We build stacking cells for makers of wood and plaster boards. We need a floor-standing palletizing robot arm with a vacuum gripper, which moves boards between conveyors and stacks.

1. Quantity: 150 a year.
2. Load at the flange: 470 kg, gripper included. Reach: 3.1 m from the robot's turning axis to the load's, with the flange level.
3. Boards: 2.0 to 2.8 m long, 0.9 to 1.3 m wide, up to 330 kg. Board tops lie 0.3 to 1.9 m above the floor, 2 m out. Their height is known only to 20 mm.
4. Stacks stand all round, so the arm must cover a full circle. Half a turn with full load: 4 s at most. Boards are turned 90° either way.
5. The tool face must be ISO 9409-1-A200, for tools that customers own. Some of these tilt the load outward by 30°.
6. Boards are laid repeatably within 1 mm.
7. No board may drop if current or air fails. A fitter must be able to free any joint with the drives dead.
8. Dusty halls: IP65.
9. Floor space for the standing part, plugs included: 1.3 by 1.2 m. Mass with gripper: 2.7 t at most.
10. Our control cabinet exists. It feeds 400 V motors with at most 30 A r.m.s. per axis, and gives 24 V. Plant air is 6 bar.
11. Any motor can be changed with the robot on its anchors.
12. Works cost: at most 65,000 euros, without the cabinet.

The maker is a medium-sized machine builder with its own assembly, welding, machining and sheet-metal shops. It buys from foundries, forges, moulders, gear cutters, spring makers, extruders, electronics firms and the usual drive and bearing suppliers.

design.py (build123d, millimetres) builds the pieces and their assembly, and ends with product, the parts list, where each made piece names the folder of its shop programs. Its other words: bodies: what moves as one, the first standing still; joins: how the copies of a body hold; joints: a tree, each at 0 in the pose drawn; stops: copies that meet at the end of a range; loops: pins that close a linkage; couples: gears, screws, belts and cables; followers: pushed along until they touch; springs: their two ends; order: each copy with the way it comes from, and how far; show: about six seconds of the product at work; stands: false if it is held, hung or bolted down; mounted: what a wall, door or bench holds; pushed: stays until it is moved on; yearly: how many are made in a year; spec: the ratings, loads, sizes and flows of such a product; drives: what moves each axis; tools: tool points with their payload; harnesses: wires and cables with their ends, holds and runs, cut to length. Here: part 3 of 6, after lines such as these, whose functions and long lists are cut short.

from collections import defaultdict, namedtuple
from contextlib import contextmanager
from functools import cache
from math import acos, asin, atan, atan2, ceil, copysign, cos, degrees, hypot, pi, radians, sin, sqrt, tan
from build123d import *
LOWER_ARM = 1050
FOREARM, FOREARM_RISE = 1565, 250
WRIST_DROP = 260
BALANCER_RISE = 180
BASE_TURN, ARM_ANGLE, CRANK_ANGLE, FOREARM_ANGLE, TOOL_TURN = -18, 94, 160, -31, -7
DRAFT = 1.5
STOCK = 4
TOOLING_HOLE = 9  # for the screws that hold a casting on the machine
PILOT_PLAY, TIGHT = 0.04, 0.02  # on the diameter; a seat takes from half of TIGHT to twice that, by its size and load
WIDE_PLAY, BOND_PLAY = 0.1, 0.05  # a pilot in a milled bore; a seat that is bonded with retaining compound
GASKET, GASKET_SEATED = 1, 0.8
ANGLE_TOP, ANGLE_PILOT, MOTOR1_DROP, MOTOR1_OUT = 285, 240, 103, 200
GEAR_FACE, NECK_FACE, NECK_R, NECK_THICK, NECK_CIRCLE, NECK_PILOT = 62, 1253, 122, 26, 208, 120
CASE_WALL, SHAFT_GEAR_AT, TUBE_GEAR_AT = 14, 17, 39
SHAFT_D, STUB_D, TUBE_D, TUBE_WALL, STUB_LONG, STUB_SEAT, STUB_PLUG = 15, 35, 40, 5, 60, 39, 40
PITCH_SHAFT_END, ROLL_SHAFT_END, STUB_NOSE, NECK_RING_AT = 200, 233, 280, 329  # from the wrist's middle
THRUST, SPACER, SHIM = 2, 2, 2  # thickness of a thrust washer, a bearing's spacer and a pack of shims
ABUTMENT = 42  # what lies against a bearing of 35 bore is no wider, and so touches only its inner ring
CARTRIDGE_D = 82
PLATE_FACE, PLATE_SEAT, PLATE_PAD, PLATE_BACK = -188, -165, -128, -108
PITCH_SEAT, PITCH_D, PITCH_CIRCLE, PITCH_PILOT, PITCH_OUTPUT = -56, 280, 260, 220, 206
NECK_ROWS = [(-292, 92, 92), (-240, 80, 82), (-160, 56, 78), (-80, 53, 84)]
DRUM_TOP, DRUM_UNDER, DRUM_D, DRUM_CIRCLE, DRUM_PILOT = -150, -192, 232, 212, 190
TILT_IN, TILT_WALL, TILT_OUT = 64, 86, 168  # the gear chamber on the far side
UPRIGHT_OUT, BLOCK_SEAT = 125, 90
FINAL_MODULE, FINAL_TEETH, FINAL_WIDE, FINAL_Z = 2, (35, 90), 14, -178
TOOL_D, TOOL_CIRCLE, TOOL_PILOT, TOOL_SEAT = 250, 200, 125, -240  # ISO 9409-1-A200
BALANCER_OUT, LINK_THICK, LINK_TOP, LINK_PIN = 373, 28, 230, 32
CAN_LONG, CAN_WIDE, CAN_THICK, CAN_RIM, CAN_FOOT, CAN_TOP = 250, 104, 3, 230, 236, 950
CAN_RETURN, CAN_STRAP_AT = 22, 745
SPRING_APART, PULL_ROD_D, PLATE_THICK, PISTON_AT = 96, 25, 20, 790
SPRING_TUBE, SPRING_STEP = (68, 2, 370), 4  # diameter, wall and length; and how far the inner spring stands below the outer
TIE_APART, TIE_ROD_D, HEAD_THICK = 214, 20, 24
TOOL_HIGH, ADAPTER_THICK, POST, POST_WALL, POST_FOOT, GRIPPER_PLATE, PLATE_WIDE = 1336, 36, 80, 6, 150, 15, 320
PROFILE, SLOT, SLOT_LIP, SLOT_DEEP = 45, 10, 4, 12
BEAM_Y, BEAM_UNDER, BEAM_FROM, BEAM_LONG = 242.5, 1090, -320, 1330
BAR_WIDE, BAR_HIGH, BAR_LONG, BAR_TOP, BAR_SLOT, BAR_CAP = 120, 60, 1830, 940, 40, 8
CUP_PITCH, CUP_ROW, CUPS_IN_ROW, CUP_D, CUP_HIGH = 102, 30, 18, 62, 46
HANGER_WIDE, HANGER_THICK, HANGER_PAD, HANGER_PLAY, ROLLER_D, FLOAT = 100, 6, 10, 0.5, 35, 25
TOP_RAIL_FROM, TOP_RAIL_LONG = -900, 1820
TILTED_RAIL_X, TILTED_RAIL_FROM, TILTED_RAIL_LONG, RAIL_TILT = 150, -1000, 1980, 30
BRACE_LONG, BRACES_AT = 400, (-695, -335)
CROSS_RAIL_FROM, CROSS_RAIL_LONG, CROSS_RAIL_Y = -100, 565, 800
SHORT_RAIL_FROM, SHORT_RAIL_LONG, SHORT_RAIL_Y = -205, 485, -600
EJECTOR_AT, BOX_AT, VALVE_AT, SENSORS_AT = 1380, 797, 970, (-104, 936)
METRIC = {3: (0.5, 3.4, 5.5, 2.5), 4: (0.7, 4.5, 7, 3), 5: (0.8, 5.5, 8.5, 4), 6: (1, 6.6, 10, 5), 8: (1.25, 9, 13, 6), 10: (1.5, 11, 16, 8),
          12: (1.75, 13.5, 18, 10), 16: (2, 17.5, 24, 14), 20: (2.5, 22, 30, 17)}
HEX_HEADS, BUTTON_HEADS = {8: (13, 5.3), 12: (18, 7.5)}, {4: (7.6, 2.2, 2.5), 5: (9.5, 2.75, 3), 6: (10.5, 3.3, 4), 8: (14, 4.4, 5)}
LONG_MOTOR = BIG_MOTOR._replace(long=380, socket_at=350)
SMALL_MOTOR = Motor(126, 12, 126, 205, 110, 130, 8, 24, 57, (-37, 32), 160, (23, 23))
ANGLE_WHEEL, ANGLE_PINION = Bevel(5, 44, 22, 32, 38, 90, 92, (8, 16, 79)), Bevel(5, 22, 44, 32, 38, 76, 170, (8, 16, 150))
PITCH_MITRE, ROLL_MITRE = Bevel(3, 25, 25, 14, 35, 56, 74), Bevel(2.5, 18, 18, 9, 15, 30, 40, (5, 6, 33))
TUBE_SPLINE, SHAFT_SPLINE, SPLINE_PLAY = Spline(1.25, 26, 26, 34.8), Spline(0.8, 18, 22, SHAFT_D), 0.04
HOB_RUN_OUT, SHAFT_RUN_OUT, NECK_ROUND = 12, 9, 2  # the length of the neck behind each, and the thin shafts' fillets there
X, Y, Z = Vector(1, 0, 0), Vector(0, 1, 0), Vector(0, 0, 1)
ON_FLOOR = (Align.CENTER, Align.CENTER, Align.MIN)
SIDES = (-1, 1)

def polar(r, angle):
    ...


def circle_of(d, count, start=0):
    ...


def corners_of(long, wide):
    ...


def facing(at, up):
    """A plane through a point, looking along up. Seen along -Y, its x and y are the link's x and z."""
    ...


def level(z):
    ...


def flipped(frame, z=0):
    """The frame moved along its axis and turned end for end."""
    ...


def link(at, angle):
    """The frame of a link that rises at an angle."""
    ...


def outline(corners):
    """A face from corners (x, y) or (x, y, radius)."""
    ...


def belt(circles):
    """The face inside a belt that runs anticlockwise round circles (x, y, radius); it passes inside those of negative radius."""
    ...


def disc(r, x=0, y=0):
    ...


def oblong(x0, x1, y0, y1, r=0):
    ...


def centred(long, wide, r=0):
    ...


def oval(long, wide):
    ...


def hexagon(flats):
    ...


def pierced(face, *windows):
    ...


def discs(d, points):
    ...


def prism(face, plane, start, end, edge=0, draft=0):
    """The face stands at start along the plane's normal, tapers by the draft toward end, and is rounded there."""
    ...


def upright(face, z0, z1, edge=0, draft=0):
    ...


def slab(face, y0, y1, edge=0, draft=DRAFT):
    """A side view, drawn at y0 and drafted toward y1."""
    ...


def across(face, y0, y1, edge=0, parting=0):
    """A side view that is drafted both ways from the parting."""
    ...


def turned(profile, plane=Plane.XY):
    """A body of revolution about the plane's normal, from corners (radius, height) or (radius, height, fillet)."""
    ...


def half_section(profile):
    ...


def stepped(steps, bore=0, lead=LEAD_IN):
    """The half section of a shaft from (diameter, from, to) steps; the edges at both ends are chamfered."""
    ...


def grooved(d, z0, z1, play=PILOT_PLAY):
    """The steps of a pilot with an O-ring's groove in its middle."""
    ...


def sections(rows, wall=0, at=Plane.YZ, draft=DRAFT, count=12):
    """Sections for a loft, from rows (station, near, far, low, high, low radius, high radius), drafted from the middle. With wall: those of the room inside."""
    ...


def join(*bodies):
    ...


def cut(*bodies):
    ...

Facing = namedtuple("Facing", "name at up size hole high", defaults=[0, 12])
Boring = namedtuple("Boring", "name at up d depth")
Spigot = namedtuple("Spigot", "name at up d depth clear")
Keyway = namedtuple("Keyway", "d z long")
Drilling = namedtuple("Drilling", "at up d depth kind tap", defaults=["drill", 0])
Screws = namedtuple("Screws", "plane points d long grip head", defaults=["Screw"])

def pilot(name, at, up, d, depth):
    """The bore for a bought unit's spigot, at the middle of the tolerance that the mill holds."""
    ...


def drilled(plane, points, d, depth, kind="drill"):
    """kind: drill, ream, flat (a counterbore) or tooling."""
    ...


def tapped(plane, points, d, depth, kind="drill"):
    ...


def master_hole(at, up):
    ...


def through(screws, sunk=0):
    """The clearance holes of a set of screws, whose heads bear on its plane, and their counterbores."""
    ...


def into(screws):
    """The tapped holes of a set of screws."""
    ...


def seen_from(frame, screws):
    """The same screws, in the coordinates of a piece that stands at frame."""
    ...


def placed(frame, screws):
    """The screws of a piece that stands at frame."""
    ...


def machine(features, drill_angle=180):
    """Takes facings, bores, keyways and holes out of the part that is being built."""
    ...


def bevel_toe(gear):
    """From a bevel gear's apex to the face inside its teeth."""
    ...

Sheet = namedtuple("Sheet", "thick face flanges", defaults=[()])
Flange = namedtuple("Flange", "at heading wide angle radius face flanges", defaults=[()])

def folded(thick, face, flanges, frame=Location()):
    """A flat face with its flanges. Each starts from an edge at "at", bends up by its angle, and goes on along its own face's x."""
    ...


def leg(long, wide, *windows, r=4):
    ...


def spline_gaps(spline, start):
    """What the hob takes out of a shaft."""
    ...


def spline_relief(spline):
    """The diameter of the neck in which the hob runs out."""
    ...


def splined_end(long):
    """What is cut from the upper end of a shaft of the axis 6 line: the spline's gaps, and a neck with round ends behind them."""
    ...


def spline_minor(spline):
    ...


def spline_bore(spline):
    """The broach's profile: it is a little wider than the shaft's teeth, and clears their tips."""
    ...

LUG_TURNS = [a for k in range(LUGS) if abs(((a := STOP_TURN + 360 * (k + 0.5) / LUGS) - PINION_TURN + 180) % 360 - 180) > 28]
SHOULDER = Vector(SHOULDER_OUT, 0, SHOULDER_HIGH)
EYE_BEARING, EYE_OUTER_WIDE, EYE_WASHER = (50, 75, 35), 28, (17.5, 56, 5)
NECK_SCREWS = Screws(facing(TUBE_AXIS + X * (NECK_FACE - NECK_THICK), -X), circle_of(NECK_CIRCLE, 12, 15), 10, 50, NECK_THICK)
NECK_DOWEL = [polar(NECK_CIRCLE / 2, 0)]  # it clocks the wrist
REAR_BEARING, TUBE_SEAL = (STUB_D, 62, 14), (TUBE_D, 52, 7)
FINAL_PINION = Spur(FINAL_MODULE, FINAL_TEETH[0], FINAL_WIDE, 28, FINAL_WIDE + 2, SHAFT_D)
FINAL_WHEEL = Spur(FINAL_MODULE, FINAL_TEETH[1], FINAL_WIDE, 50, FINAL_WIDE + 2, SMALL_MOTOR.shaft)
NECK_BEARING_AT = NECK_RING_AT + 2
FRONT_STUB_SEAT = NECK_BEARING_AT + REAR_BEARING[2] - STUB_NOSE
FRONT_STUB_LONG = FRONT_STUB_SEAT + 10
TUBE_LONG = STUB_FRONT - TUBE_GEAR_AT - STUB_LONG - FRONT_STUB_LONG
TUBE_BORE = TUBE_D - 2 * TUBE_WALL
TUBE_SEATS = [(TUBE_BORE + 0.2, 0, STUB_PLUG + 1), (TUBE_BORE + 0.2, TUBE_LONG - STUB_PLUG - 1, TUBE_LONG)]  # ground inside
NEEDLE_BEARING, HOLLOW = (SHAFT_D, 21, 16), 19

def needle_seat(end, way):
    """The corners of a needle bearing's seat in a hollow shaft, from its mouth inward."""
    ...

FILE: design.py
def hollow_shaft(steps):
    """The half section of a sleeve with a needle bearing's seat at its low end."""
    return stepped(steps)[:-2] + [(HOLLOW / 2, steps[-1][2]), *needle_seat(0, 1)[::-1]]


def stub(seat, long, nose=()):
    return hollow_shaft([*nose, (STUB_D + TIGHT, nose[-1][2] if nose else 0, seat), (TUBE_D - TIGHT, seat, long), (TUBE_SEATS[0][0] + 0.05, long, long + STUB_PLUG)])


TUBE_STUB = stub(STUB_SEAT, STUB_LONG)
FRONT_STUB = stub(FRONT_STUB_SEAT, FRONT_STUB_LONG, [(TUBE_SPLINE.tip, 0, TUBE_SPLINE.long), (spline_relief(TUBE_SPLINE), TUBE_SPLINE.long, TUBE_SPLINE.long + HOB_RUN_OUT)])
STUB_KEYWAY = Keyway(STUB_D, 12, 20)
STUB_TRACK = (TUBE_D - TIGHT, STUB_SEAT, STUB_LONG)  # the lip seal runs here, on a hardened and plunge-ground skin
SHAFT_LONG, SHAFT_KEYWAY = FOREARM - ROLL_SHAFT_END - 2 - SHAFT_GEAR_AT, Keyway(SHAFT_D, 9, 14)
BEARING_SPACER = Sheet(SPACER, pierced(disc(ABUTMENT / 2), disc(STUB_D / 2 + 0.2)))
NECK_RING = stepped([(NECK_PILOT + 2 * TIGHT, NECK_RING_AT, FOREARM - NECK_FACE + NECK_THICK), (80, FOREARM - NECK_FACE + NECK_THICK, NECK_BEARING_AT + REAR_BEARING[2] + 3)],
                    REAR_BEARING[1] + TIGHT)


def make_tube_stub():
    with BuildPart() as rear:
        revolve(half_section(TUBE_STUB), Axis.Z)
        machine([STUB_KEYWAY])
    return rear.part


def make_front_stub():
    with BuildPart() as front:
        revolve(half_section(FRONT_STUB), Axis.Z)
        cut(spline_gaps(TUBE_SPLINE, 0))
    return front.part


def make_bearing_spacer():
    with BuildPart() as spacer:
        add(folded(*BEARING_SPACER))
    return spacer.part


def make_neck_ring():
    with BuildPart() as ring:
        revolve(half_section(NECK_RING), Axis.Z)
    return ring.part


def make_drive_tube():
    with BuildPart() as tube:
        extrude(pierced(disc(TUBE_D / 2), disc(TUBE_BORE / 2)), TUBE_LONG, Z)
        cut(*[upright(disc(d / 2), z0, z1) for d, z0, z1 in TUBE_SEATS])
    return tube.part


# Two steadies keep the long shaft from whirling, each with a sealed needle bearing. An O-ring centres a steady in the tube, where it is bonded
STEADY_RIM = grooved(TUBE_BORE, 0, 40, 0.3)
STEADY = hollow_shaft(STEADY_RIM)


def make_wrist_shaft_steady():
    with BuildPart() as steady:
        revolve(half_section(STEADY), Axis.Z)
    return steady.part

def make_drive_shaft():
    with BuildPart() as shaft:
        revolve(half_section(stepped([(SHAFT_D, 0, SHAFT_LONG)])), Axis.Z)
        cut(*splined_end(SHAFT_LONG))
        machine([SHAFT_KEYWAY])
    return shaft.part


# A spacer lies between the shoulder of a motor's shaft and its gear, and so sets the mesh
SHAFT_SHOULDER = 8  # from the motor's flange
PINION_SPACER = stepped([(48, 0, MOTOR1_OUT - SHAFT_SHOULDER - ANGLE_PINION.back)], LONG_MOTOR.shaft + 0.2, 0.5)
GEAR_SPACER = stepped([(32, 0, SHAFT_GEAR_AT - SHAFT_SHOULDER)], SMALL_MOTOR.shaft + 0.2, 0.5)


def make_pinion_spacer():
    with BuildPart() as spacer:
        revolve(half_section(PINION_SPACER), Axis.Z)
    return spacer.part


def make_gear_spacer():
    with BuildPart() as spacer:
        revolve(half_section(GEAR_SPACER), Axis.Z)
    return spacer.part


# ---------------------------------------------------------------- wrist

NECK = NECK_FACE - FOREARM
PITCH_SCREWS = Screws(facing(Y * (PITCH_SEAT - 22), -Y), circle_of(PITCH_CIRCLE, 12, -FOREARM_ANGLE), 12, 40, 22)
CARTRIDGE_SCREWS = Screws(facing(X * (NECK - 10), -X), circle_of(102, 4, 45), 6, 20, 10)
TILT_BEARING, TILT_BEARING_AT, SMALL_BEARING = (80, 110, 16), 68, (SHAFT_D, 35, 11)
TILT_SEAL, TILT_SEAL_AT = (90, 110, 8), 58  # wrist body and tilt housing share one oil bath, which this seal closes
# The cross shaft runs in two taper bearings, back to back, one close behind each gear. Shims behind each gear set its mesh;
# those between the collar and the outer cone set the preload, and the end screws' force goes through them, not through the rollers.
CROSS_BEARING, CONE_WIDE, CUP_WIDE, CROSS_WAY = (SHAFT_D, 35, 11.75), 11, 10, 28
BEHIND_MITRE = ROLL_MITRE.back + SHIM  # from a small bevel gear's apex to its bearing
CROSS_WEB = (BEHIND_MITRE + CROSS_BEARING[2], UPRIGHT_OUT - BEHIND_MITRE - CROSS_BEARING[2])
CROSS_COLLAR = (BEHIND_MITRE + CONE_WIDE, UPRIGHT_OUT - BEHIND_MITRE - CONE_WIDE - SHIM)
BODY_PLUGS = [facing((0, 6, s * 116), Z * s) for s in SIDES]  # drain and filler
RIB_X, RIB_TOP, RIB_Y = (-275, -205), 136, (-10, 14)
RIB_HOLES = [(-252, 108), (-222, 108)]


@cache
def wrist_body_skin():
    rows = [(x, -high, high, -wide, wide, 200, 200) for x, wide, high in NECK_ROWS]
    with BuildPart() as body:
        loft(sections(rows, at=Plane((0, 0, 0), x_dir=Z, z_dir=X), count=7), clean=False)
        join(turned([(0, NECK - STOCK), (NECK_R, NECK - STOCK), (NECK_R, NECK + 22, 4), (90, NECK + 38, 46), (76, NECK + 72), (0, NECK + 72)], Plane.YZ),
             turned([(0, PITCH_SEAT - 3), (PITCH_D / 2, PITCH_SEAT - 3), (PITCH_D / 2, -30, 4), (112, -20, 10), (104, 44, 14), (TILT_SEAL[0] / 2 + STOCK, TILT_SEAL_AT - 5), (TILT_SEAL[0] / 2 + STOCK, TILT_BEARING_AT + 3),
                     (44, TILT_BEARING_AT + 3), (44, TILT_BEARING_AT + 20), (0, TILT_BEARING_AT + 20)], facing((0, 0, 0), Y)),
             *[prism(disc(16), plug, -16, 0, draft=5) for plug in BODY_PLUGS],
             *[slab(oblong(*RIB_X, *sorted((s * 70, s * RIB_TOP)), 5), *RIB_Y, draft=0) for s in SIDES])
    return body.part


@cache
def wrist_body_room():
    with BuildPart() as room:
        revolve(Plane.XY * outline([(0, -90), (PITCH_PILOT / 2 - STOCK, -90), (PITCH_PILOT / 2 - STOCK, -44), (94, -30, 8), (88, 31, 12), (42, 44), (28, 44), (25, ROLL_MITRE.back + 1), (0, ROLL_MITRE.back + 1)]), Axis.Y)
        join(turned([(0, NECK - 40), (CARTRIDGE_D / 2 - 3, NECK - 40), (CARTRIDGE_D / 2 - 3, NECK + 44), (62, NECK + 54, 8), (60, -238, 30), (43, -170, 30), (43, -60), (0, -60)], Plane.YZ))
    return room.part


WRIST_BODY_CUTS = [
    *drilled(facing(Y * RIB_Y[0], -Y), [(x, s * z) for x, z in RIB_HOLES for s in SIDES], TOOLING_HOLE, RIB_Y[1] - RIB_Y[0], "tooling"),
    Facing("neck face", X * NECK, -X, 2 * NECK_R + 2), Boring("cartridge bore", X * NECK, -X, CARTRIDGE_D, 52),
    Facing("reducer seat", Y * PITCH_SEAT, -Y, PITCH_D + 4, PITCH_PILOT - 14, 6), pilot("reducer pilot", Y * PITCH_SEAT, -Y, PITCH_PILOT, 10),
    Facing("spigot end", Y * (TILT_BEARING_AT + 17), Y, 100), Spigot("tilt bearing seat", Y * (TILT_BEARING_AT + 17), Y, TILT_BEARING[0] + TIGHT / 2, 17, 124),
    Spigot("seal track", Y * TILT_BEARING_AT, Y, TILT_SEAL[0], TILT_BEARING_AT - TILT_SEAL_AT + 4, 134),
    Boring("outer cup seat", Y * (TILT_BEARING_AT + 17), Y, CROSS_BEARING[1] - TIGHT, TILT_BEARING_AT + 17 - CROSS_WEB[1]),
    Boring("inner cup seat", Y * (ROLL_MITRE.back + 1), -Y, CROSS_BEARING[1] - TIGHT, CROSS_WEB[0] - ROLL_MITRE.back - 1),
    *drilled(facing(Y * CROSS_WEB[1], Y), [(0, 0)], CROSS_WAY, CROSS_WEB[1] - CROSS_WEB[0] + 1, "flat"),
    *[hole for plug in BODY_PLUGS for hole in tapped(plug, [(0, 0)], 10, 34)], *drilled(facing(X * NECK, -X), NECK_DOWEL, 10, 16, "ream"),
    *master_hole((0, 30, 107), Z),
    *into(PITCH_SCREWS), *into(CARTRIDGE_SCREWS), *into(seen_from(Pos(FOREARM, 0, FOREARM_RISE), NECK_SCREWS._replace(long=NECK_SCREWS.long + 8))),
]


def make_wrist_body():
    with BuildPart() as body:
        join(wrist_body_skin())
        cut(wrist_body_room())
        machine(WRIST_BODY_CUTS)
    return body.part


# A wrist buffer lies on each side of a rib, and two screws draw the pair together on steel sleeves.
WRIST_BUFFER_THICK, BUFFER_SLEEVE = 15, (8.4, 11)
WRIST_BUFFER = Sheet(WRIST_BUFFER_THICK, pierced(outline([(-266, 92, 3), (-184, 86, 3), (-178, 112, 5), (-192, 138, 5), (-266, 138, 3)]), *discs(BUFFER_SLEEVE[1] - 0.4, RIB_HOLES)))


def make_wrist_buffer():
    with BuildPart() as buffer:
        add(folded(*WRIST_BUFFER))
    return buffer.part


# The cartridge is drawn from the wrist's middle toward the elbow; its flange centres the wrist in the forearm.
FRONT_BEARING, CARTRIDGE_FRONT = (STUB_D, 62, 28), PITCH_MITRE.back + SPACER
CARTRIDGE_SHOULDER, CARTRIDGE_REAR = CARTRIDGE_FRONT + FRONT_BEARING[2], CARTRIDGE_SCREWS.grip - NECK
CARTRIDGE_PILOT, OUTER_MUFF_AT = grooved(CARTRIDGE_D, -NECK - 46, -NECK, WIDE_PLAY), PITCH_SHAFT_END - TUBE_SPLINE.long
BACK_BEARING_END = OUTER_MUFF_AT - HOB_RUN_OUT
BACK_BEARING_AT = BACK_BEARING_END - REAR_BEARING[2]
CARTRIDGE = stepped([(CARTRIDGE_D - 8, CARTRIDGE_FRONT, CARTRIDGE_PILOT[0][1]), *CARTRIDGE_PILOT, (NECK_PILOT - WIDE_PLAY, -NECK, CARTRIDGE_REAR)])[:-2] + [
    (REAR_BEARING[1] / 2 + 2, CARTRIDGE_REAR), (REAR_BEARING[1] / 2 + 1, CARTRIDGE_REAR - 1), (REAR_BEARING[1] / 2 + 1, BACK_BEARING_END + 3), ((REAR_BEARING[1] + TIGHT) / 2, BACK_BEARING_END + 2),
    ((REAR_BEARING[1] + TIGHT) / 2, BACK_BEARING_AT - 1), (25, BACK_BEARING_AT - 1),
    (25, CARTRIDGE_SHOULDER + 12), (TUBE_SEAL[1] / 2, CARTRIDGE_SHOULDER + 12), (TUBE_SEAL[1] / 2, CARTRIDGE_SHOULDER), ((FRONT_BEARING[1] - TIGHT) / 2, CARTRIDGE_SHOULDER),
    ((FRONT_BEARING[1] - TIGHT) / 2, CARTRIDGE_FRONT + 1), (FRONT_BEARING[1] / 2 + 1, CARTRIDGE_FRONT)]
CARTRIDGE_CUTS = through(CARTRIDGE_SCREWS._replace(plane=level(CARTRIDGE_REAR)))


def make_cartridge():
    with BuildPart() as cartridge:
        revolve(half_section(CARTRIDGE), Axis.Z)
        machine(CARTRIDGE_CUTS)
    return cartridge.part


# The pitch shaft is hollow and runs in the cartridge; the roll shaft runs in it. The first is drawn from the wrist's middle, the second from its own nose
PITCH_NOSE, ROLL_NOSE, MITRE_TOE = ROLL_MITRE.back + THRUST, 22, bevel_toe(ROLL_MITRE)
ROLL_SHAFT_LONG = ceil(ROLL_SHAFT_END - MITRE_TOE)
ROLL_SHAFT_NOSE = ROLL_SHAFT_END - ROLL_SHAFT_LONG  # just proud of its gear, so that the end washer leaves the thrust washers their play
PITCH_TRACK = (TUBE_D - TIGHT, CARTRIDGE_SHOULDER, BACK_BEARING_AT)  # the lip seal runs here, on a hardened and plunge-ground skin
PITCH_SHAFT = stepped([(STUB_D + TIGHT, PITCH_NOSE, CARTRIDGE_SHOULDER), PITCH_TRACK, (STUB_D + TIGHT, BACK_BEARING_AT, BACK_BEARING_END),
                       (spline_relief(TUBE_SPLINE), BACK_BEARING_END, OUTER_MUFF_AT), (TUBE_SPLINE.tip, OUTER_MUFF_AT, PITCH_SHAFT_END)])[:-2] + [
    *needle_seat(PITCH_SHAFT_END, -1), *needle_seat(PITCH_NOSE, 1)[::-1]]
PITCH_SHAFT_KEYWAY, ROLL_SHAFT_KEYWAY = Keyway(STUB_D, PITCH_NOSE + 16, 20), Keyway(SHAFT_D, 31 - ROLL_SHAFT_NOSE, 14)
ROLL_SHAFT_HOLE = tapped(facing((0, 0, 0), -Z), [(0, 0)], 5, 17)
# A muff is splined from end to end. It is bonded on the wrist's shaft, and the forearm's shaft slides in it.
Muff = namedtuple("Muff", "spline hub long")
OUTER_MUFF, INNER_MUFF = Muff(TUBE_SPLINE, 44, STUB_NOSE + TUBE_SPLINE.long - OUTER_MUFF_AT), Muff(SHAFT_SPLINE, 24, ROLL_SHAFT_END + SHAFT_SPLINE.long + 3 - PITCH_SHAFT_END - THRUST)
Collar = namedtuple("Collar", "bore hub long screw")
SHAFT_COLLAR = Collar(SHAFT_D, 25, 12, (6, 5, 6))


def muff_blank(muff):
    """Both mouths are chamfered past the spline's tips."""
    bore, mouth = spline_minor(muff.spline) / 2 - 0.1, muff.spline.module * (muff.spline.teeth + 2) / 2 + 0.4
    return stepped([(muff.hub, 0, muff.long)])[:-2] + [(mouth, muff.long), (bore, muff.long - mouth + bore), (bore, mouth - bore), (mouth, 0)]


def splined_muff(muff):
    with BuildPart() as sleeve_part:
        revolve(half_section(muff_blank(muff)), Axis.Z)
        cut(upright(spline_bore(muff.spline), -1, muff.long + 1))
    return sleeve_part.part


def make_outer_muff():
    return splined_muff(OUTER_MUFF)


def make_inner_muff():
    return splined_muff(INNER_MUFF)


def make_pitch_shaft():
    with BuildPart() as shaft:
        revolve(half_section(PITCH_SHAFT), Axis.Z)
        cut(spline_gaps(TUBE_SPLINE, OUTER_MUFF_AT))
        machine([PITCH_SHAFT_KEYWAY])
    return shaft.part


def make_roll_shaft():
    with BuildPart() as shaft:
        revolve(half_section([(SHAFT_D / 2, 0), *stepped([(SHAFT_D, 0, ROLL_SHAFT_LONG)])[2:]]), Axis.Z)
        cut(*splined_end(ROLL_SHAFT_LONG))
        machine([ROLL_SHAFT_KEYWAY, *ROLL_SHAFT_HOLE])
    return shaft.part


# Cross shaft and upright shaft are drawn from the apex of their first bevel gear. A screw in the shaft's end clamps gear, shims and inner ring against the collar.
CROSS_SHAFT = stepped([(SHAFT_D + TIGHT / 2, ROLL_NOSE, CROSS_COLLAR[0]), (20, *CROSS_COLLAR), (SHAFT_D + TIGHT / 2, CROSS_COLLAR[1], UPRIGHT_OUT - ROLL_NOSE)], lead=0.5)
CROSS_KEYWAYS = [Keyway(SHAFT_D, z, 14) for z in (31, UPRIGHT_OUT - 31)]
END_WASHER = (5.5, 18, 2)
END_SCREW = Screws(facing(Z * (MITRE_TOE - END_WASHER[2]), -Z), [(0, 0)], 5, 16, END_WASHER[2])
CROSS_END_HOLES = [hole for end in (Location(), flipped(Location(), UPRIGHT_OUT)) for hole in tapped(Plane(end * facing(Z * ROLL_NOSE, -Z).location), [(0, 0)], 5, 14)]
BLOCK_LONG = -FINAL_Z - FINAL_PINION.long - SHIM - BEHIND_MITRE
UPRIGHT_SHOULDERS = (BEHIND_MITRE + SMALL_BEARING[2], BEHIND_MITRE + BLOCK_LONG - SMALL_BEARING[2])
UPRIGHT_END_HOLE = CROSS_END_HOLES[:1]
UPRIGHT_SHAFT = stepped([(SHAFT_D + TIGHT / 2, ROLL_NOSE, UPRIGHT_SHOULDERS[0]), (20, *UPRIGHT_SHOULDERS), (SHAFT_D + TIGHT / 2, UPRIGHT_SHOULDERS[1], -FINAL_Z)], lead=0.5)
UPRIGHT_KEYWAYS = [Keyway(SHAFT_D, z, 14) for z in (31, -FINAL_Z - 8.5)]


def make_cross_shaft():
    with BuildPart() as shaft:
        revolve(half_section(CROSS_SHAFT), Axis.Z)
        machine(CROSS_KEYWAYS + CROSS_END_HOLES)
    return shaft.part


def make_upright_shaft():
    with BuildPart() as shaft:
        revolve(half_section(UPRIGHT_SHAFT), Axis.Z)
        machine(UPRIGHT_KEYWAYS + UPRIGHT_END_HOLE)
    return shaft.part


# One block carries both bearings of the upright shaft. Two dowels place it, whose holes are reamed in the same clamping as the housing's own bearing seat.
# The upper bearing takes the bevel gear's thrust on a shoulder; the lower one floats
BLOCK_FOOT, BLOCK_EAR, BLOCK_HALF, BLOCK_WIDE, BLOCK_ROWS = BLOCK_SEAT - UPRIGHT_OUT, 12, 23, 80, 32
BLOCK_OUTLINE = outline([(s * x, y) for s in SIDES for x, y in ((BLOCK_WIDE / 2, BLOCK_FOOT), (BLOCK_WIDE / 2, BLOCK_FOOT + BLOCK_EAR), (BLOCK_HALF, BLOCK_FOOT + BLOCK_EAR), (BLOCK_HALF, BLOCK_HALF))[::s]])
BLOCK_FRAME = Pos(0, UPRIGHT_OUT, -BEHIND_MITRE - BLOCK_LONG)
BLOCK_SCREWS = Screws(facing((0, BLOCK_FOOT + BLOCK_EAR, 50), Y), corners_of(2 * BLOCK_ROWS, 80), 6, 25, BLOCK_EAR)
BLOCK_DOWELS, BLOCK_SOLE = [(s * BLOCK_ROWS, s * 25) for s in SIDES], BLOCK_SCREWS.plane.offset(-BLOCK_EAR)
BLOCK_CUTS = [Boring("upper bearing seat", Z * BLOCK_LONG, Z, SMALL_BEARING[1] - TIGHT / 2, SMALL_BEARING[2]),
              *drilled(level(BLOCK_LONG - SMALL_BEARING[2]), [(0, 0)], CROSS_WAY, BLOCK_LONG - SMALL_BEARING[2] + 1, "flat"),
              Boring("lower bearing seat", Vector(), -Z, SMALL_BEARING[1] + TIGHT / 2, SMALL_BEARING[2] + 0.5),
              *through(BLOCK_SCREWS), *drilled(BLOCK_SCREWS.plane, BLOCK_DOWELS, 8, BLOCK_EAR + 2, "ream")]


def make_bearing_block():
    with BuildPart() as block:
        extrude(BLOCK_OUTLINE, BLOCK_LONG, Z)
        machine(BLOCK_CUTS)
    return block.part


DRUM_SCREWS = Screws(facing(Z * (DRUM_UNDER - 29), -Z), [polar(DRUM_CIRCLE / 2, a) for k in range(16) if not 230 < (a := 22.5 * (k + 0.5)) < 310], 8, 45, 29)
PLATE_SCREWS = Screws(facing(Y * (PLATE_FACE + 19), -Y), [polar(168, a - 90) for a in (-28, -11.5, 0, 11.5, 28)], 12, 60, PLATE_PAD - PLATE_FACE - 19)
PLATE_DOWELS = [polar(172, a - 90) for a in (-20, 20)]
PLATE_BIG_SCREWS = Screws(facing(Y * (PLATE_FACE + 12), -Y), [polar(73, a + b) for a in (90, 210, 330) for b in (-11, 11)], 12, 35, PLATE_SEAT - PLATE_FACE - 12)
PLATE_SMALL_SCREWS = Screws(facing(Y * (PLATE_FACE + 9), -Y), [polar(92, a + b) for a in (90, 210, 330) for b in (-31, -20, 0, 20, 31)], 8, 30, PLATE_SEAT - PLATE_FACE - 9)
PLATE_JACK = facing((0, PLATE_FACE, -92), -Y)  # a set screw that presses the plate off its reducer
TILT_COVER_THICK = 8
TILT_COVER_SCREWS = Screws(facing(Y * (TILT_OUT + GASKET_SEATED + TILT_COVER_THICK), Y), [(s * x, z) for s in SIDES for x, z in ((40, -89), (94, -26), (88, 70), (78, 168))],
                           6, 20, GASKET_SEATED + TILT_COVER_THICK)
TILT_CHAMBER = belt([(0, 0, 84), (-52, -170, 12), (52, -170, 12)])
TILT_TOOLING = [(-62, -66), (62, -66)]  # they hold it on the machine, and are plugged for good
TILT_RELIEFS = [outline([(s * 75, -114, 5), (s * 92, -114, 5), (s * 107, 0, 20), (s * 92, 56, 5), (s * 75, 50, 5)]) for s in SIDES]
COVER_PLUGS = [(0, -62), (0, 0), (0, 173)]  # filler, level and drain, with the flange down


@cache
def tilt_housing_skin():
    with BuildPart() as housing:
        join(upright(disc(DRUM_D / 2), DRUM_UNDER - 3, DRUM_TOP, 5), slab(belt([(0, 0, 118), (-76, -173, 22), (76, -173, 22)]), TILT_IN, TILT_OUT + 3, 6, 3),
             slab(outline([(-94, -134, 4), (-94, -172, 18), (0, -196, 150), (94, -172, 18), (94, -134, 4), (66, -134), (40, DRUM_TOP - 1), (-40, DRUM_TOP - 1), (-66, -134)]), -70, PLATE_PAD - 3, draft=0))
        join(slab(disc(66), TILT_IN + 1, TILT_SEAL_AT - 1, draft=8))
        cut(*[slab(relief, TILT_IN - 1, TILT_IN + 6, draft=15) for relief in TILT_RELIEFS])
    return housing.part


@cache
def tilt_housing_room():
    with BuildPart() as room:
        join(slab(TILT_CHAMBER, TILT_WALL, TILT_OUT + 30, draft=0))
        cut(slab(oblong(-44, 44, -160, -61, 4), 60, BLOCK_SEAT + 2, draft=0))
        join(turned([(0, DRUM_UNDER - 30), (DRUM_PILOT / 2 - 3, DRUM_UNDER - 30), (DRUM_PILOT / 2 - 3, -184), (96, -183), (96, -161, 3), (0, -161)]),
             upright(oblong(-52, 52, 60, 110), -182, -161), slab(disc(TILT_BEARING[1] / 2 - STOCK), TILT_IN - 20, TILT_WALL + 5, draft=0))
    return room.part


BLOCK_DOWEL_HOLES = drilled(Plane(BLOCK_FRAME * BLOCK_SOLE.location), BLOCK_DOWELS, 8, 14, "ream")
TILT_CUTS = [
    *tapped(facing(Y * TILT_IN, -Y), TILT_TOOLING, 10, TILT_WALL - TILT_IN + 4, "tooling"), *tapped(facing((99, 0, -165), X), [(80, 0), (128, 0)], 6, 14),
    *master_hole((-DRUM_D / 2, 0, (DRUM_TOP + DRUM_UNDER) / 2), -X), *master_hole((0, (TILT_IN + TILT_WALL) / 2, 118), Z),
    Facing("cover seat", Vector(0, TILT_OUT, -40), Y, (250, 330), 0, 6), Facing("block seat", Vector(0, BLOCK_SEAT, -110), Y, (100, 112), 0, 4),
    Boring("seat of bearing and seal", Y * TILT_WALL, Y, TILT_BEARING[1] + TIGHT, TILT_WALL - TILT_SEAL_AT + 2),
    Facing("reducer seat", Vector(0, 26, DRUM_UNDER), -Z, (250, 320), 0, 6), pilot("reducer pilot", Z * DRUM_UNDER, -Z, DRUM_PILOT, 9),
    Facing("side plate seat", Vector(0, PLATE_PAD, -162), -Y, (210, 76), 0, 6),
    *into(DRUM_SCREWS._replace(long=DRUM_SCREWS.long + 5)), *into(PLATE_SCREWS), *into(TILT_COVER_SCREWS), *drilled(facing(Y * PLATE_PAD, -Y), PLATE_DOWELS, 10, 16, "ream"),
    Facing("room for the final wheel", Z * (FINAL_Z + FINAL_WHEEL.long + 3), -Z, DRUM_PILOT - 2, 0, 6),
    *into(placed(BLOCK_FRAME, BLOCK_SCREWS)), *BLOCK_DOWEL_HOLES,
]


def make_tilt_housing():
    with BuildPart() as housing:
        join(tilt_housing_skin())
        cut(tilt_housing_room())
        machine(TILT_CUTS)
    return housing.part


TILT_COVER = Sheet(TILT_COVER_THICK, pierced(belt([(0, 0, 107), (70, 169, 18), (-70, 169, 18)]), *discs(METRIC[6][1], TILT_COVER_SCREWS.points)))
TILT_COVER_CUTS = tapped(level(TILT_COVER_THICK), COVER_PLUGS, 10, TILT_COVER_THICK + 3)
TILT_GASKET = Sheet(GASKET, pierced(TILT_COVER.face, Rot(0, 0, 180) * TILT_CHAMBER, *discs(METRIC[6][1], TILT_COVER_SCREWS.points)))


def make_tilt_gasket():
    with BuildPart() as gasket:
        add(folded(*TILT_GASKET))
    return gasket.part


def make_tilt_cover():
    with BuildPart() as cover:
        add(folded(*TILT_COVER))
        machine(TILT_COVER_CUTS)
    return cover.part


@cache
def side_plate_skin():
    with BuildPart() as plate:
        join(slab(belt([(0, 0, 126), (-68, -148, 34), (0, -45, 150), (68, -148, 34)]), PLATE_PAD + 3, PLATE_FACE, 14, 3), slab(disc(125), PLATE_PAD + 3, PLATE_BACK, 3))
        cut(turned([(0, PLATE_SEAT + 3), (PITCH_OUTPUT / 2 - 3, PLATE_SEAT + 3), (PITCH_OUTPUT / 2 - 2.7, PLATE_SEAT + 9), (112, PLATE_SEAT + 9, 3), (114, PLATE_BACK + 5), (0, PLATE_BACK + 5)], facing((0, 0, 0), Y)),
            turned([(112, PLATE_FACE - 1), (222, PLATE_FACE + 10), (222, PLATE_FACE - 1)], facing((0, 0, 0), Y)))
    return plate.part


SIDE_PLATE_CUTS = [
    pilot("reducer seat", Y * (PLATE_SEAT + 9), Y, PITCH_OUTPUT, 9), Facing("housing seat", Vector(0, PLATE_PAD, -168), Y, (236, 80), 0, 12),
    *through(PLATE_BIG_SCREWS, sunk=12), *through(PLATE_SMALL_SCREWS, sunk=9), *through(PLATE_SCREWS, sunk=19), *tapped(PLATE_JACK, [(0, 0)], 8, PLATE_SEAT - PLATE_FACE + 6), *drilled(facing(Y * PLATE_FACE, -Y), PLATE_DOWELS, 10, PLATE_PAD - PLATE_FACE, "ream"),
]


def make_side_plate():
    with BuildPart() as plate:
        join(side_plate_skin())
        machine(SIDE_PLATE_CUTS)
    return plate.part


# The tool flange and the gripper's adapter are drawn downward from the tool face.
TOOL_WEB = WRIST_DROP + TOOL_SEAT
TOOL_FLANGE = [(TOOL_PILOT / 2 + 1, 0), (TOOL_D / 2 - 1, 0), (TOOL_D / 2, -1), (TOOL_D / 2, -TOOL_WEB - 8), (TOOL_D / 2 - 1, -TOOL_WEB - 9), (86, -TOOL_WEB - 9), (85, -TOOL_WEB - 8), (85, -TOOL_WEB),
               (0, -TOOL_WEB), (0, -8), (TOOL_PILOT / 2, -8), (TOOL_PILOT / 2, -1)]
TOOL_FLANGE_SCREWS = Screws(level(-11), circle_of(148, 12, 15), 10, 30, TOOL_WEB - 11)
ADAPTER_SCREWS = Screws(level(ADAPTER_THICK), circle_of(TOOL_CIRCLE, 6, 0), 12, 55, ADAPTER_THICK, "Bolt")
TOOL_DOWEL = [polar(TOOL_CIRCLE / 2, 90)]
FLANGE_DOWEL, FLANGE_BACK = [polar(74, 0)], facing(Z * -TOOL_WEB, -Z)  # it clocks the flange on its reducer
TOOL_FLANGE_CUTS = [*drilled(FLANGE_BACK, FLANGE_DOWEL, 8, 11, "ream"), *master_hole(Vector(*polar(TOOL_D / 2, 210), -TOOL_WEB / 2), Vector(*polar(1, 210))), *through(TOOL_FLANGE_SCREWS, sunk=11), *tapped(level(0), ADAPTER_SCREWS.points, 12, TOOL_WEB + 13), *drilled(level(0), TOOL_DOWEL, 12, 14, "ream")]
ADAPTER = stepped([(TOOL_PILOT - 2 * PILOT_PLAY, -6, 0), (DRUM_D, 0, ADAPTER_THICK)], 40)
ADAPTER_CUTS = [*through(ADAPTER_SCREWS), *drilled(facing((0, 0, 0), -Z), [(x, -y) for x, y in TOOL_DOWEL], 12, 14, "ream")]


def make_tool_flange():
    with BuildPart() as flange:
        revolve(half_section(TOOL_FLANGE), Axis.Z)
        machine(TOOL_FLANGE_CUTS)
    return flange.part


def make_adapter():
    with BuildPart() as adapter:
        revolve(half_section(ADAPTER), Axis.Z)
        machine(ADAPTER_CUTS)
    return adapter.part


# ---------------------------------------------------------------- balancers: z runs from the lower pin to the elbow, +y faces the arm

ELBOW = (link(SHOULDER, ARM_ANGLE) * Pos(LOWER_ARM, 0, 0)).position
PIVOT = SHOULDER + Z * BALANCER_RISE
BALANCER_LONG = (ELBOW - PIVOT).length
PULL_RODS = [(s * SPRING_APART / 2, 0) for s in SIDES]
LINK_BUSH, GUIDE_BUSH = (LINK_PIN, 40, LINK_THICK), (PULL_ROD_D + 0.1, 32, PLATE_THICK)
CAN_INSIDE = (CAN_LONG - 2 * CAN_THICK, CAN_WIDE - 2 * CAN_THICK)


@cache
def balancer_link_skin():
    panel = outline([(-22, 70, 8), (22, 70, 8), (36, 180, 8), (-36, 180, 8)])
    with BuildPart() as eye:
        join(across(belt([(0, 0, 34), (238, 95, -200), (62, LINK_TOP - 3, 6), (-62, LINK_TOP - 3, 6), (-238, 95, -200)]), -LINK_THICK / 2, LINK_THICK / 2, 3))
        cut(*[slab(panel, s * (LINK_THICK / 2 + 1), s * (LINK_THICK / 2 - 4), draft=20) for s in SIDES])
        join(*[slab(oblong(x - 10, x + 10, 200, LINK_TOP - 4, 3), -LINK_THICK / 2 + 2, -LINK_THICK / 2 - 3, draft=10) for x, _ in PULL_RODS])
    return eye.part


LINK_CUTS = [Facing("top face", Z * LINK_TOP, Z, (160, 50), 0, 6), Boring("bush seat", Y * LINK_THICK / 2, Y, LINK_BUSH[1], LINK_THICK + 1), *tapped(level(LINK_TOP), PULL_RODS, 16, 28)]
LINK_PAD_HOLES = drilled(facing((0, -LINK_THICK / 2 - 3, LINK_TOP - 14), -Y), PULL_RODS, 5, 6)


def make_balancer_link():
    with BuildPart() as eye:
        join(balancer_link_skin())
        machine(LINK_CUTS + LINK_PAD_HOLES)
    return eye.part


PULL_ROD_LONG = PISTON_AT - LINK_TOP
PISTON_SCREWS = Screws(level(PLATE_THICK), PULL_RODS, 16, 45, PLATE_THICK)
PULL_ROD_CUTS = tapped(level(PULL_ROD_LONG), [(0, 0)], 16, 28) + tapped(facing((0, 0, 0), -Z), [(0, 0)], 16, 28)


def make_pull_rod():
    with BuildPart() as pull_rod:
        Cylinder(PULL_ROD_D / 2, PULL_ROD_LONG, align=ON_FLOOR)
        machine(PULL_ROD_CUTS)
    return pull_rod.part


# Two tie rods carry the springs' force from the end wall to the head. Slackening their screws lets the link come against the end wall, and frees the pins.
TIE_RODS = [(s * TIE_APART / 2, 0) for s in SIDES]
HEAD_TOP = round(CAN_TOP - BALANCER_LONG)
TIE_ROD_LONG = CAN_TOP - HEAD_THICK - CAN_FOOT - PLATE_THICK
TIE_ROD_CUTS = tapped(level(TIE_ROD_LONG), [(0, 0)], 12, 34) + tapped(facing((0, 0, 0), -Z), [(0, 0)], 12, 34)
TIE_SCREWS = Screws(level(HEAD_TOP - 12), TIE_RODS, 12, 40, HEAD_THICK - 12)


def make_tie_rod():
    with BuildPart() as tie_rod:
        Cylinder(TIE_ROD_D / 2, TIE_ROD_LONG, align=ON_FLOOR)
        machine(TIE_ROD_CUTS)
    return tie_rod.part


PISTON = Sheet(PLATE_THICK, oval(SPRING_APART + 94, 94))
END_WALL = Sheet(PLATE_THICK, oval(CAN_INSIDE[0] - 0.6, CAN_INSIDE[1] - 0.6))
CAN_SCREWS = Screws(facing((0, -CAN_WIDE / 2, PLATE_THICK / 2), -Y), [(-39, 0), (39, 0)], 8, 20, CAN_THICK + 0.3, "Button screw")
END_WALL_CUTS = [*[Boring("spring tube seat", Vector(x, y, PLATE_THICK), Z, SPRING_TUBE[0] - WIDE_PLAY, SPRING_STEP) for x, y in PULL_RODS],
                 *[Boring("bush seat", Vector(x, y, PLATE_THICK - SPRING_STEP), Z, GUIDE_BUSH[1], PLATE_THICK - SPRING_STEP + 1) for x, y in PULL_RODS], *into(CAN_SCREWS), *tapped(level(PLATE_THICK), TIE_RODS, 12, PLATE_THICK + 4)]


def make_piston():
    with BuildPart() as piston:
        add(folded(*PISTON))
        machine(through(PISTON_SCREWS))
    return piston.part


def make_end_wall():
    with BuildPart() as wall:
        add(folded(*END_WALL))
        machine(END_WALL_CUTS)
    return wall.part


# A plastic tube stands in the end wall, between the outer spring and the inner. It centres both, and keeps them from buckling and from touching each other.
# A stepped seat under the piston centres their upper ends
SPRING_SEAT = stepped([(46, -SPRING_STEP - 8, -SPRING_STEP), (SPRING_TUBE[0], -SPRING_STEP, 0)], PULL_ROD_D + 0.3, 0.5)


def make_spring_seat():
    with BuildPart() as seat:
        revolve(half_section(SPRING_SEAT), Axis.Z)
    return seat.part


def make_spring_tube():
    d, wall, long = SPRING_TUBE
    with BuildPart() as tube:
        extrude(pierced(disc(d / 2), disc(d / 2 - wall)), long, Z)
    return tube.part


# The can is only a cover, open toward the arm, where a strap joins its edges. Its sheet's x runs round it, and its y along it.
CAN_FLAT, CAN_HIGH = CAN_LONG - CAN_WIDE, CAN_TOP - CAN_RIM
CAN_HOLES = [(x, CAN_FOOT - CAN_RIM + (PLATE_THICK - CAN_HIGH) / 2) for x, _ in CAN_SCREWS.points]
CAN_FRAME = facing((0, -CAN_WIDE / 2, (CAN_TOP + CAN_RIM) / 2), Y).location * Rot(0, 0, 180)
CAN_STRAP_FRAME, CAN_STRAP_THICK = facing((0, CAN_WIDE / 2, CAN_STRAP_AT), Y).location, 2
CAN_STRAP_SCREWS = Screws(level(CAN_STRAP_THICK), [(s * (CAN_FLAT - CAN_RETURN) / 2, 0) for s in SIDES], 4, 6, CAN_STRAP_THICK, "Button screw")
CAN_STRAP = Sheet(CAN_STRAP_THICK, pierced(centred(CAN_FLAT - 4, 22, 3), *discs(METRIC[4][1], CAN_STRAP_SCREWS.points)))
CAN_CUTS = tapped(Plane(CAN_FRAME.inverse() * CAN_STRAP_FRAME), CAN_STRAP_SCREWS.points, 4, CAN_THICK + 2)
BALANCER_CAN = Sheet(CAN_THICK, pierced(centred(CAN_FLAT, CAN_HIGH), *discs(METRIC[8][1], CAN_HOLES)),
                     [Flange(polar(CAN_FLAT / 2, a), a, CAN_HIGH, 180, CAN_INSIDE[1] / 2, leg(CAN_RETURN, CAN_HIGH, r=0)) for a in (0, 180)])


def make_can_strap():
    with BuildPart() as strap:
        add(folded(*CAN_STRAP))
    return strap.part


def make_balancer_can():
    with BuildPart() as can:
        add(folded(*BALANCER_CAN))
        machine(CAN_CUTS)
    return can.part


# The head closes the can's top; its origin is the middle of its eye. The bearing lies between a shoulder and a screwed ring.
EYE_FACE, EYE_BACK, EYE_RING_THICK = -EYE_OUTER_WIDE / 2, 22, 4
EYE_RING_SCREWS = Screws(facing(Y * (EYE_FACE - EYE_RING_THICK), -Y), circle_of(88, 4, 45), 5, 16, EYE_RING_THICK)
EYE_RING = Sheet(EYE_RING_THICK, pierced(disc(50), disc(34), *discs(METRIC[5][1], EYE_RING_SCREWS.points)))
HEAD_UNDER = CAN_TOP - HEAD_THICK - BALANCER_LONG


def make_eye_ring():
    with BuildPart() as ring:
        add(folded(*EYE_RING))
    return ring.part

@cache
def balancer_head_skin():
    with BuildPart() as head:
        join(upright(oval(CAN_INSIDE[0] + 6, CAN_INSIDE[1] + 6), HEAD_TOP + 3, HEAD_UNDER - 3, draft=DRAFT),
             across(belt([(0, 0, 56), (70, HEAD_TOP - 20, 10), (-70, HEAD_TOP - 20, 10)]), EYE_FACE - 3, EYE_BACK, 2))
    return head.part


HEAD_CUTS = [Facing("top face", Z * HEAD_TOP, Z, (270, 124), 0, 6), *through(TIE_SCREWS, sunk=12),
             Facing("ring seat", Y * EYE_FACE, -Y, 101, 0, 4), Boring("bearing seat", Y * EYE_FACE, -Y, EYE_BEARING[1] - TIGHT, EYE_OUTER_WIDE),
             *into(EYE_RING_SCREWS),
             *[Facing("tie rod seat", Vector(x, y, HEAD_UNDER), -Z, 40, 0, 4) for x, y in TIE_RODS]]
TRUNNION_WAY = Drilling(-Y * EYE_FACE, -Y, 68, EYE_BACK + EYE_FACE + 1, "flat")
HEAD_RIM = oval(CAN_INSIDE[0] - 0.4, CAN_INSIDE[1] - 0.4)


def make_balancer_head():
    with BuildPart() as head:
        join(balancer_head_skin())
        cut(upright(pierced(centred(300, 160), HEAD_RIM), HEAD_UNDER - 4, HEAD_TOP + 5))
        machine([*HEAD_CUTS, TRUNNION_WAY])
    return head.part


# Springs: wire, outside diameter, active coils, free length, fitted length
Spring = namedtuple("Spring", "wire outer coils free fitted")
SPRING_ROOM = PISTON_AT - CAN_FOOT - PLATE_THICK
# They are of oil-tempered SiCr wire, and shot-peened.
OUTER_SPRING, INNER_SPRING = Spring(11, 92, 27, 820, SPRING_ROOM), Spring(7.5, 62, 40.5, 800, SPRING_ROOM)


def coil_spring(spring):
    with BuildPart() as coil:
        extrude(pierced(disc(spring.outer / 2), disc(spring.outer / 2 - spring.wire)), spring.fitted, Z)
    return coil.part


def make_outer_spring():
    return coil_spring(OUTER_SPRING)


def make_inner_spring():
    return coil_spring(INNER_SPRING)


# ---------------------------------------------------------------- gripper

POST_LONG = TOOL_HIGH - ADAPTER_THICK - BEAM_UNDER - GRIPPER_PLATE
FOOT_SCREWS = Screws(level(2 * GRIPPER_PLATE), corners_of(116, 116), 12, 30, GRIPPER_PLATE, "Bolt")
BEAM_SCREWS = Screws(facing((0, 0, 0), -Z), [(x, s * BEAM_Y) for s in SIDES for x in (-120, 0, 120)], 8, 25, GRIPPER_PLATE, "Bolt")
POST_PLATE = Sheet(GRIPPER_PLATE, pierced(centred(POST_FOOT, POST_FOOT, 8), *discs(METRIC[12][1], FOOT_SCREWS.points)))
CARRIER_PLATE = Sheet(GRIPPER_PLATE, centred(PLATE_WIDE, 2 * BEAM_Y + PROFILE, 4))
CARRIER_CUTS = through(BEAM_SCREWS) + tapped(level(GRIPPER_PLATE), FOOT_SCREWS.points, 12, GRIPPER_PLATE + 4)


def make_post():
    with BuildPart() as post:
        extrude(pierced(centred(POST, POST, 2 * POST_WALL), centred(POST - 2 * POST_WALL, POST - 2 * POST_WALL, POST_WALL)), POST_LONG, Z)
    return post.part


def make_post_plate():
    with BuildPart() as plate:
        add(folded(*POST_PLATE))
    return plate.part


def make_carrier_plate():
    with BuildPart() as plate:
        add(folded(*CARRIER_PLATE))
        machine(CARRIER_CUTS)
    return plate.part


def t_slot(half):
    """A 10 slot for M8 nuts, in a face that lies on the x axis and looks toward +y."""
    side = [(SLOT / 2, 1), (SLOT / 2, -SLOT_LIP), (half, -SLOT_LIP), (half, 2.5 - SLOT_DEEP), (half - 3, -SLOT_DEEP)]
    return outline(side + [(-x, y) for x, y in side[::-1]])


def rail_section(cells):
    """The 45 series profile, of one or two cells along y."""
    middles, end = [PROFILE * (k - (cells - 1) / 2) for k in range(cells)], PROFILE * cells / 2
    slots = [Pos(0, y) * Rot(0, 0, 90 * s) * Pos(0, PROFILE / 2) * t_slot(10) for y in middles for s in SIDES] + [Rot(0, 0, a) * Pos(0, end) * t_slot(10) for a in (0, 180)]
    voids = [Pos(x, y) * centred(8, 8, 1) for x, y in corners_of(PROFILE - 12.5, 2 * end - 12.5)] + discs(10, [(0, y) for y in middles])
    return centred(PROFILE, 2 * end, 3).cut(*slots, *voids, *[centred(PROFILE - 5, 20, 2)] * (cells - 1)).face()


def rail(long, cells=1):
    with BuildPart() as profile:
        extrude(rail_section(cells), long, Z)
    return profile.part


def make_beam():
    return rail(BEAM_LONG, 2)


def make_top_rail():
    return rail(TOP_RAIL_LONG)


def make_tilted_rail():
    return rail(TILTED_RAIL_LONG)


def make_brace():
    return rail(BRACE_LONG)


def make_cross_rail():
    return rail(CROSS_RAIL_LONG)


def make_short_rail():
    return rail(SHORT_RAIL_LONG)


# A suction bar runs along z, with its top face at y = 0. Its hollow is the vacuum chamber.
BAR_FLOOR, BAR_RIB, BAR_ROOF = 4, 10, 6  # the cups are screwed into two ribs
CAP_POINTS = [(s * 54.4, y) for s in SIDES for y in (-10, -22)]
CHAMBER_SIDE = [(27, -BAR_ROOF, 2), (28, -16, 3), (49, -16, 2), (50, -27, 3), (57, -28, 2), (57, BAR_FLOOR - BAR_HIGH, 3),
                (CUP_ROW + 11, BAR_FLOOR - BAR_HIGH, 2), (CUP_ROW + 10, BAR_RIB - BAR_HIGH, 2), (CUP_ROW - 10, BAR_RIB - BAR_HIGH, 2), (CUP_ROW - 11, BAR_FLOOR - BAR_HIGH, 2)]
CHAMBER = outline(CHAMBER_SIDE + [(-x, y, r) for x, y, r in CHAMBER_SIDE[::-1]])
BAR_END = oblong(-BAR_WIDE / 2, BAR_WIDE / 2, -BAR_HIGH, 0, 2)
BAR_SECTION = BAR_END.cut(*[Pos(s * BAR_SLOT, 0) * t_slot(8.5) for s in SIDES], CHAMBER, *discs(3.3, CAP_POINTS)).face()
CUP_PLANE = Plane((0, -BAR_HIGH, 0), x_dir=X, z_dir=-Y)
CUP_POINTS = [(s * CUP_ROW, BAR_LONG / 2 + CUP_PITCH * (k - (CUPS_IN_ROW - 1) / 2 - s / 4)) for s in SIDES for k in range(CUPS_IN_ROW)]
BAR_CAP_SCREWS = Screws(level(GASKET_SEATED + BAR_CAP), CAP_POINTS, 4, 20, GASKET_SEATED + BAR_CAP, "Button screw")
BAR_ENDS = [Pos(0, 0, BAR_LONG), Rot(0, 180, 0)]
EJECTOR_SIZE = (30, 130, 34)
EJECTOR_FRAME = Plane((0, 0, EJECTOR_AT), x_dir=-X, z_dir=Y).location
EJECTOR_SCREWS = Screws(level(EJECTOR_SIZE[2]), [(0, -30), (0, 30)], 5, 40, EJECTOR_SIZE[2])
BAR_CUTS = [*tapped(CUP_PLANE, CUP_POINTS, 10, BAR_RIB + 3), *[hole for end in BAR_ENDS for hole in into(placed(end, BAR_CAP_SCREWS))],
            *into(placed(EJECTOR_FRAME, EJECTOR_SCREWS)), *drilled(Plane(EJECTOR_FRAME), [(0, 0)], 12, BAR_ROOF + 2)]


def make_suction_bar():
    with BuildPart() as bar:
        extrude(BAR_SECTION, BAR_LONG, Z)
        machine(BAR_CUTS)
    return bar.part


CAP_FACE = BAR_END.cut(*[oblong(s * BAR_SLOT - SLOT / 2, s * BAR_SLOT + SLOT / 2, -6, 2, 1) for s in SIDES]).face()
END_CAP = Sheet(BAR_CAP, CAP_FACE)
END_CAP_CUTS = drilled(level(BAR_CAP), CAP_POINTS, METRIC[4][1], BAR_CAP)
CAP_GASKET = Sheet(GASKET, pierced(CAP_FACE, *discs(METRIC[4][1], CAP_POINTS)))


def make_end_cap():
    with BuildPart() as cap:
        add(folded(*END_CAP))
        machine(END_CAP_CUTS)
    return cap.part


def make_cap_gasket():
    with BuildPart() as gasket:
        add(folded(*CAP_GASKET))
    return gasket.part


# A hanger's web lies in its xy plane, with x upward from the bar's top; its hook and its foot fold toward +z, round and under the beam.
HANGER_HIGH, HANGER_BEND = BEAM_UNDER + 2 * PROFILE + HANGER_PAD + HANGER_THICK - BAR_TOP, 2 * HANGER_THICK
HOOK_FLAT, HANGER_FOOT = PROFILE + 2 * HANGER_PLAY - 2 * HANGER_THICK, 104
FOOT_HOLES = [(x, s * BAR_SLOT) for s in SIDES for x in (HOOK_FLAT / 2, 82)]
WEB_SIDE = [(HANGER_BEND, BAR_WIDE / 2), (34, BAR_WIDE / 2, 40), (84, HANGER_WIDE / 2, 60), (HANGER_HIGH - HANGER_BEND, HANGER_WIDE / 2)]
HANGER = Sheet(HANGER_THICK, outline([(x, -y, *r) for x, y, *r in WEB_SIDE] + WEB_SIDE[::-1]), [
    Flange((HANGER_HIGH - HANGER_BEND, 0), 0, HANGER_WIDE, 90, HANGER_THICK, leg(HOOK_FLAT, HANGER_WIDE, disc(4.5, HOOK_FLAT / 2), r=0),
           [Flange((HOOK_FLAT, 0), 0, HANGER_WIDE, 90, HANGER_THICK, leg(28, HANGER_WIDE))]),
    Flange((HANGER_BEND, 0), 180, BAR_WIDE, 90, HANGER_THICK, leg(HANGER_FOOT, BAR_WIDE, *discs(METRIC[8][1], FOOT_HOLES), r=8))])
GUIDE_COLLAR, GUIDE_HIGH = 39, BEAM_UNDER - FLOAT - BAR_TOP - HANGER_THICK
HANGER_CUTS = tapped(facing((0, 0, HANGER_BEND + HOOK_FLAT / 2), -X), [(0, 0)], 8, HANGER_THICK + 3)
HANGER_CUSHION = Sheet(HANGER_PAD, pierced(centred(HANGER_WIDE - 4, HOOK_FLAT - 1, 3), disc(8)))
SPRING_GUIDE = stepped([(40, 0, GUIDE_COLLAR), (26, GUIDE_COLLAR, GUIDE_HIGH)])
GUIDE_CUTS = tapped(facing((0, 0, 0), -Z), [(0, 0)], 8, 18)
FLOAT_SPRING = Spring(4, 36, 8, 125, GUIDE_HIGH + FLOAT - GUIDE_COLLAR)


def make_hanger():
    with BuildPart() as hanger:
        add(folded(*HANGER))
        machine(HANGER_CUTS)
    return hanger.part


def make_hanger_cushion():
    with BuildPart() as cushion:
        add(folded(*HANGER_CUSHION))
    return cushion.part


def make_spring_guide():
    with BuildPart() as guide:
        revolve(half_section(SPRING_GUIDE), Axis.Z)
        machine(GUIDE_CUTS)
    return guide.part


def make_float_spring():
    return coil_spring(FLOAT_SPRING)


# The seat of the tilted rail: its foot lies toward -x, and its leg lies against the rail.
SEAT_THICK, SEAT_HOLE, SEAT_BEND = 5, -24, 90 - RAIL_TILT
SEAT_SETBACK = 2 * SEAT_THICK * tan(radians(SEAT_BEND / 2))
TILTED_RAIL_RISE = PROFILE / 2 * (cos(radians(RAIL_TILT)) + sin(radians(RAIL_TILT)))
SEAT_REACH = (TILTED_RAIL_RISE + PROFILE / 2 * sin(radians(RAIL_TILT))) / cos(radians(RAIL_TILT))
RAIL_SEAT = Sheet(SEAT_THICK, pierced(outline([(0, -20), (0, 20), (-40, 20, 4), (-40, -20, 4)]), disc(4.5, SEAT_HOLE)),
                  [Flange((0, 0), 0, 40, SEAT_BEND, SEAT_THICK, leg(SEAT_REACH - SEAT_SETBACK + 14, 40, disc(4.5, SEAT_REACH - SEAT_SETBACK)))])


def make_rail_seat():
    with BuildPart() as seat:
        add(folded(*RAIL_SEAT))
    return seat.part


# The slotted bracket of a proximity sensor
SENSOR_RISE = 22
SENSOR_BRACKET = Sheet(2, pierced(outline([(0, -10), (0, 10), (-28, 10, 3), (-28, -10, 3)]), disc(4.5, -17)), [Flange((0, 0), 0, 20, 90, 2, leg(58, 20, Pos(31, 0) * oval(44, 8.2)))])


def make_sensor_bracket():
    with BuildPart() as bracket:
        add(folded(*SENSOR_BRACKET))
    return bracket.part


# A switch plate stands on two corner brackets; its x runs along the bar, and its y up from the bar's top.
SWITCH_THICK, SWITCH_BRACKETS, SWITCH_AT = 4, (-25, 25), (110, -36)
SWITCH_SCREWS = Screws(facing((*SWITCH_AT, SWITCH_THICK + 30), Z), corners_of(30, 20), 4, 35, 30)
SWITCH_PLATE_HOLES = [(x, PROFILE / 2) for x in SWITCH_BRACKETS]
SWITCH_PLATE = Sheet(SWITCH_THICK, pierced(outline([(-48, 1, 3), (56, 1, 3), (56, -58, 3), (140, -58, 3), (140, 44, 3), (-48, 44, 3)]), *discs(METRIC[8][1], SWITCH_PLATE_HOLES)))
SWITCH_PLATE_CUTS = into(SWITCH_SCREWS)


def make_switch_plate():
    with BuildPart() as plate:
        add(folded(*SWITCH_PLATE))
        machine(SWITCH_PLATE_CUTS)
    return plate.part


# ---------------------------------------------------------------- bought parts

GAP = 0.04  # between the parts of a unit that run on each other


def socket_gap(mouth, d):
    """The gap round a socket's insert, into which the plug's shell goes."""
    return prism(pierced(disc(d / 2), disc(d / 2 - 1.5)), mouth, -9, 0)


def socket_screw(d, long):
    _, _, head, key = METRIC[d]
    with BuildPart() as screw:
        revolve(half_section([(0, -long), (d / 2, -long), (d / 2, 0), (head / 2, 0), (head / 2, 0.9 * d), (head / 2 - 0.1 * d, d), (0, d)]), Axis.Z)
        extrude(level(d) * hexagon(key), 0.55 * d, -Z, mode=Mode.SUBTRACT)
    return screw.part


def button_screw(d, long):
    head, high, key = BUTTON_HEADS[d]
    with BuildPart() as screw:
        revolve(half_section([(0, -long), (d / 2, -long), (d / 2, 0), (head / 2, 0), (head / 2, 0.3 * high), (0.65 * key, high), (0, high)]), Axis.Z)
        extrude(level(high) * hexagon(key), 0.6 * high, -Z, mode=Mode.SUBTRACT)
    return screw.part
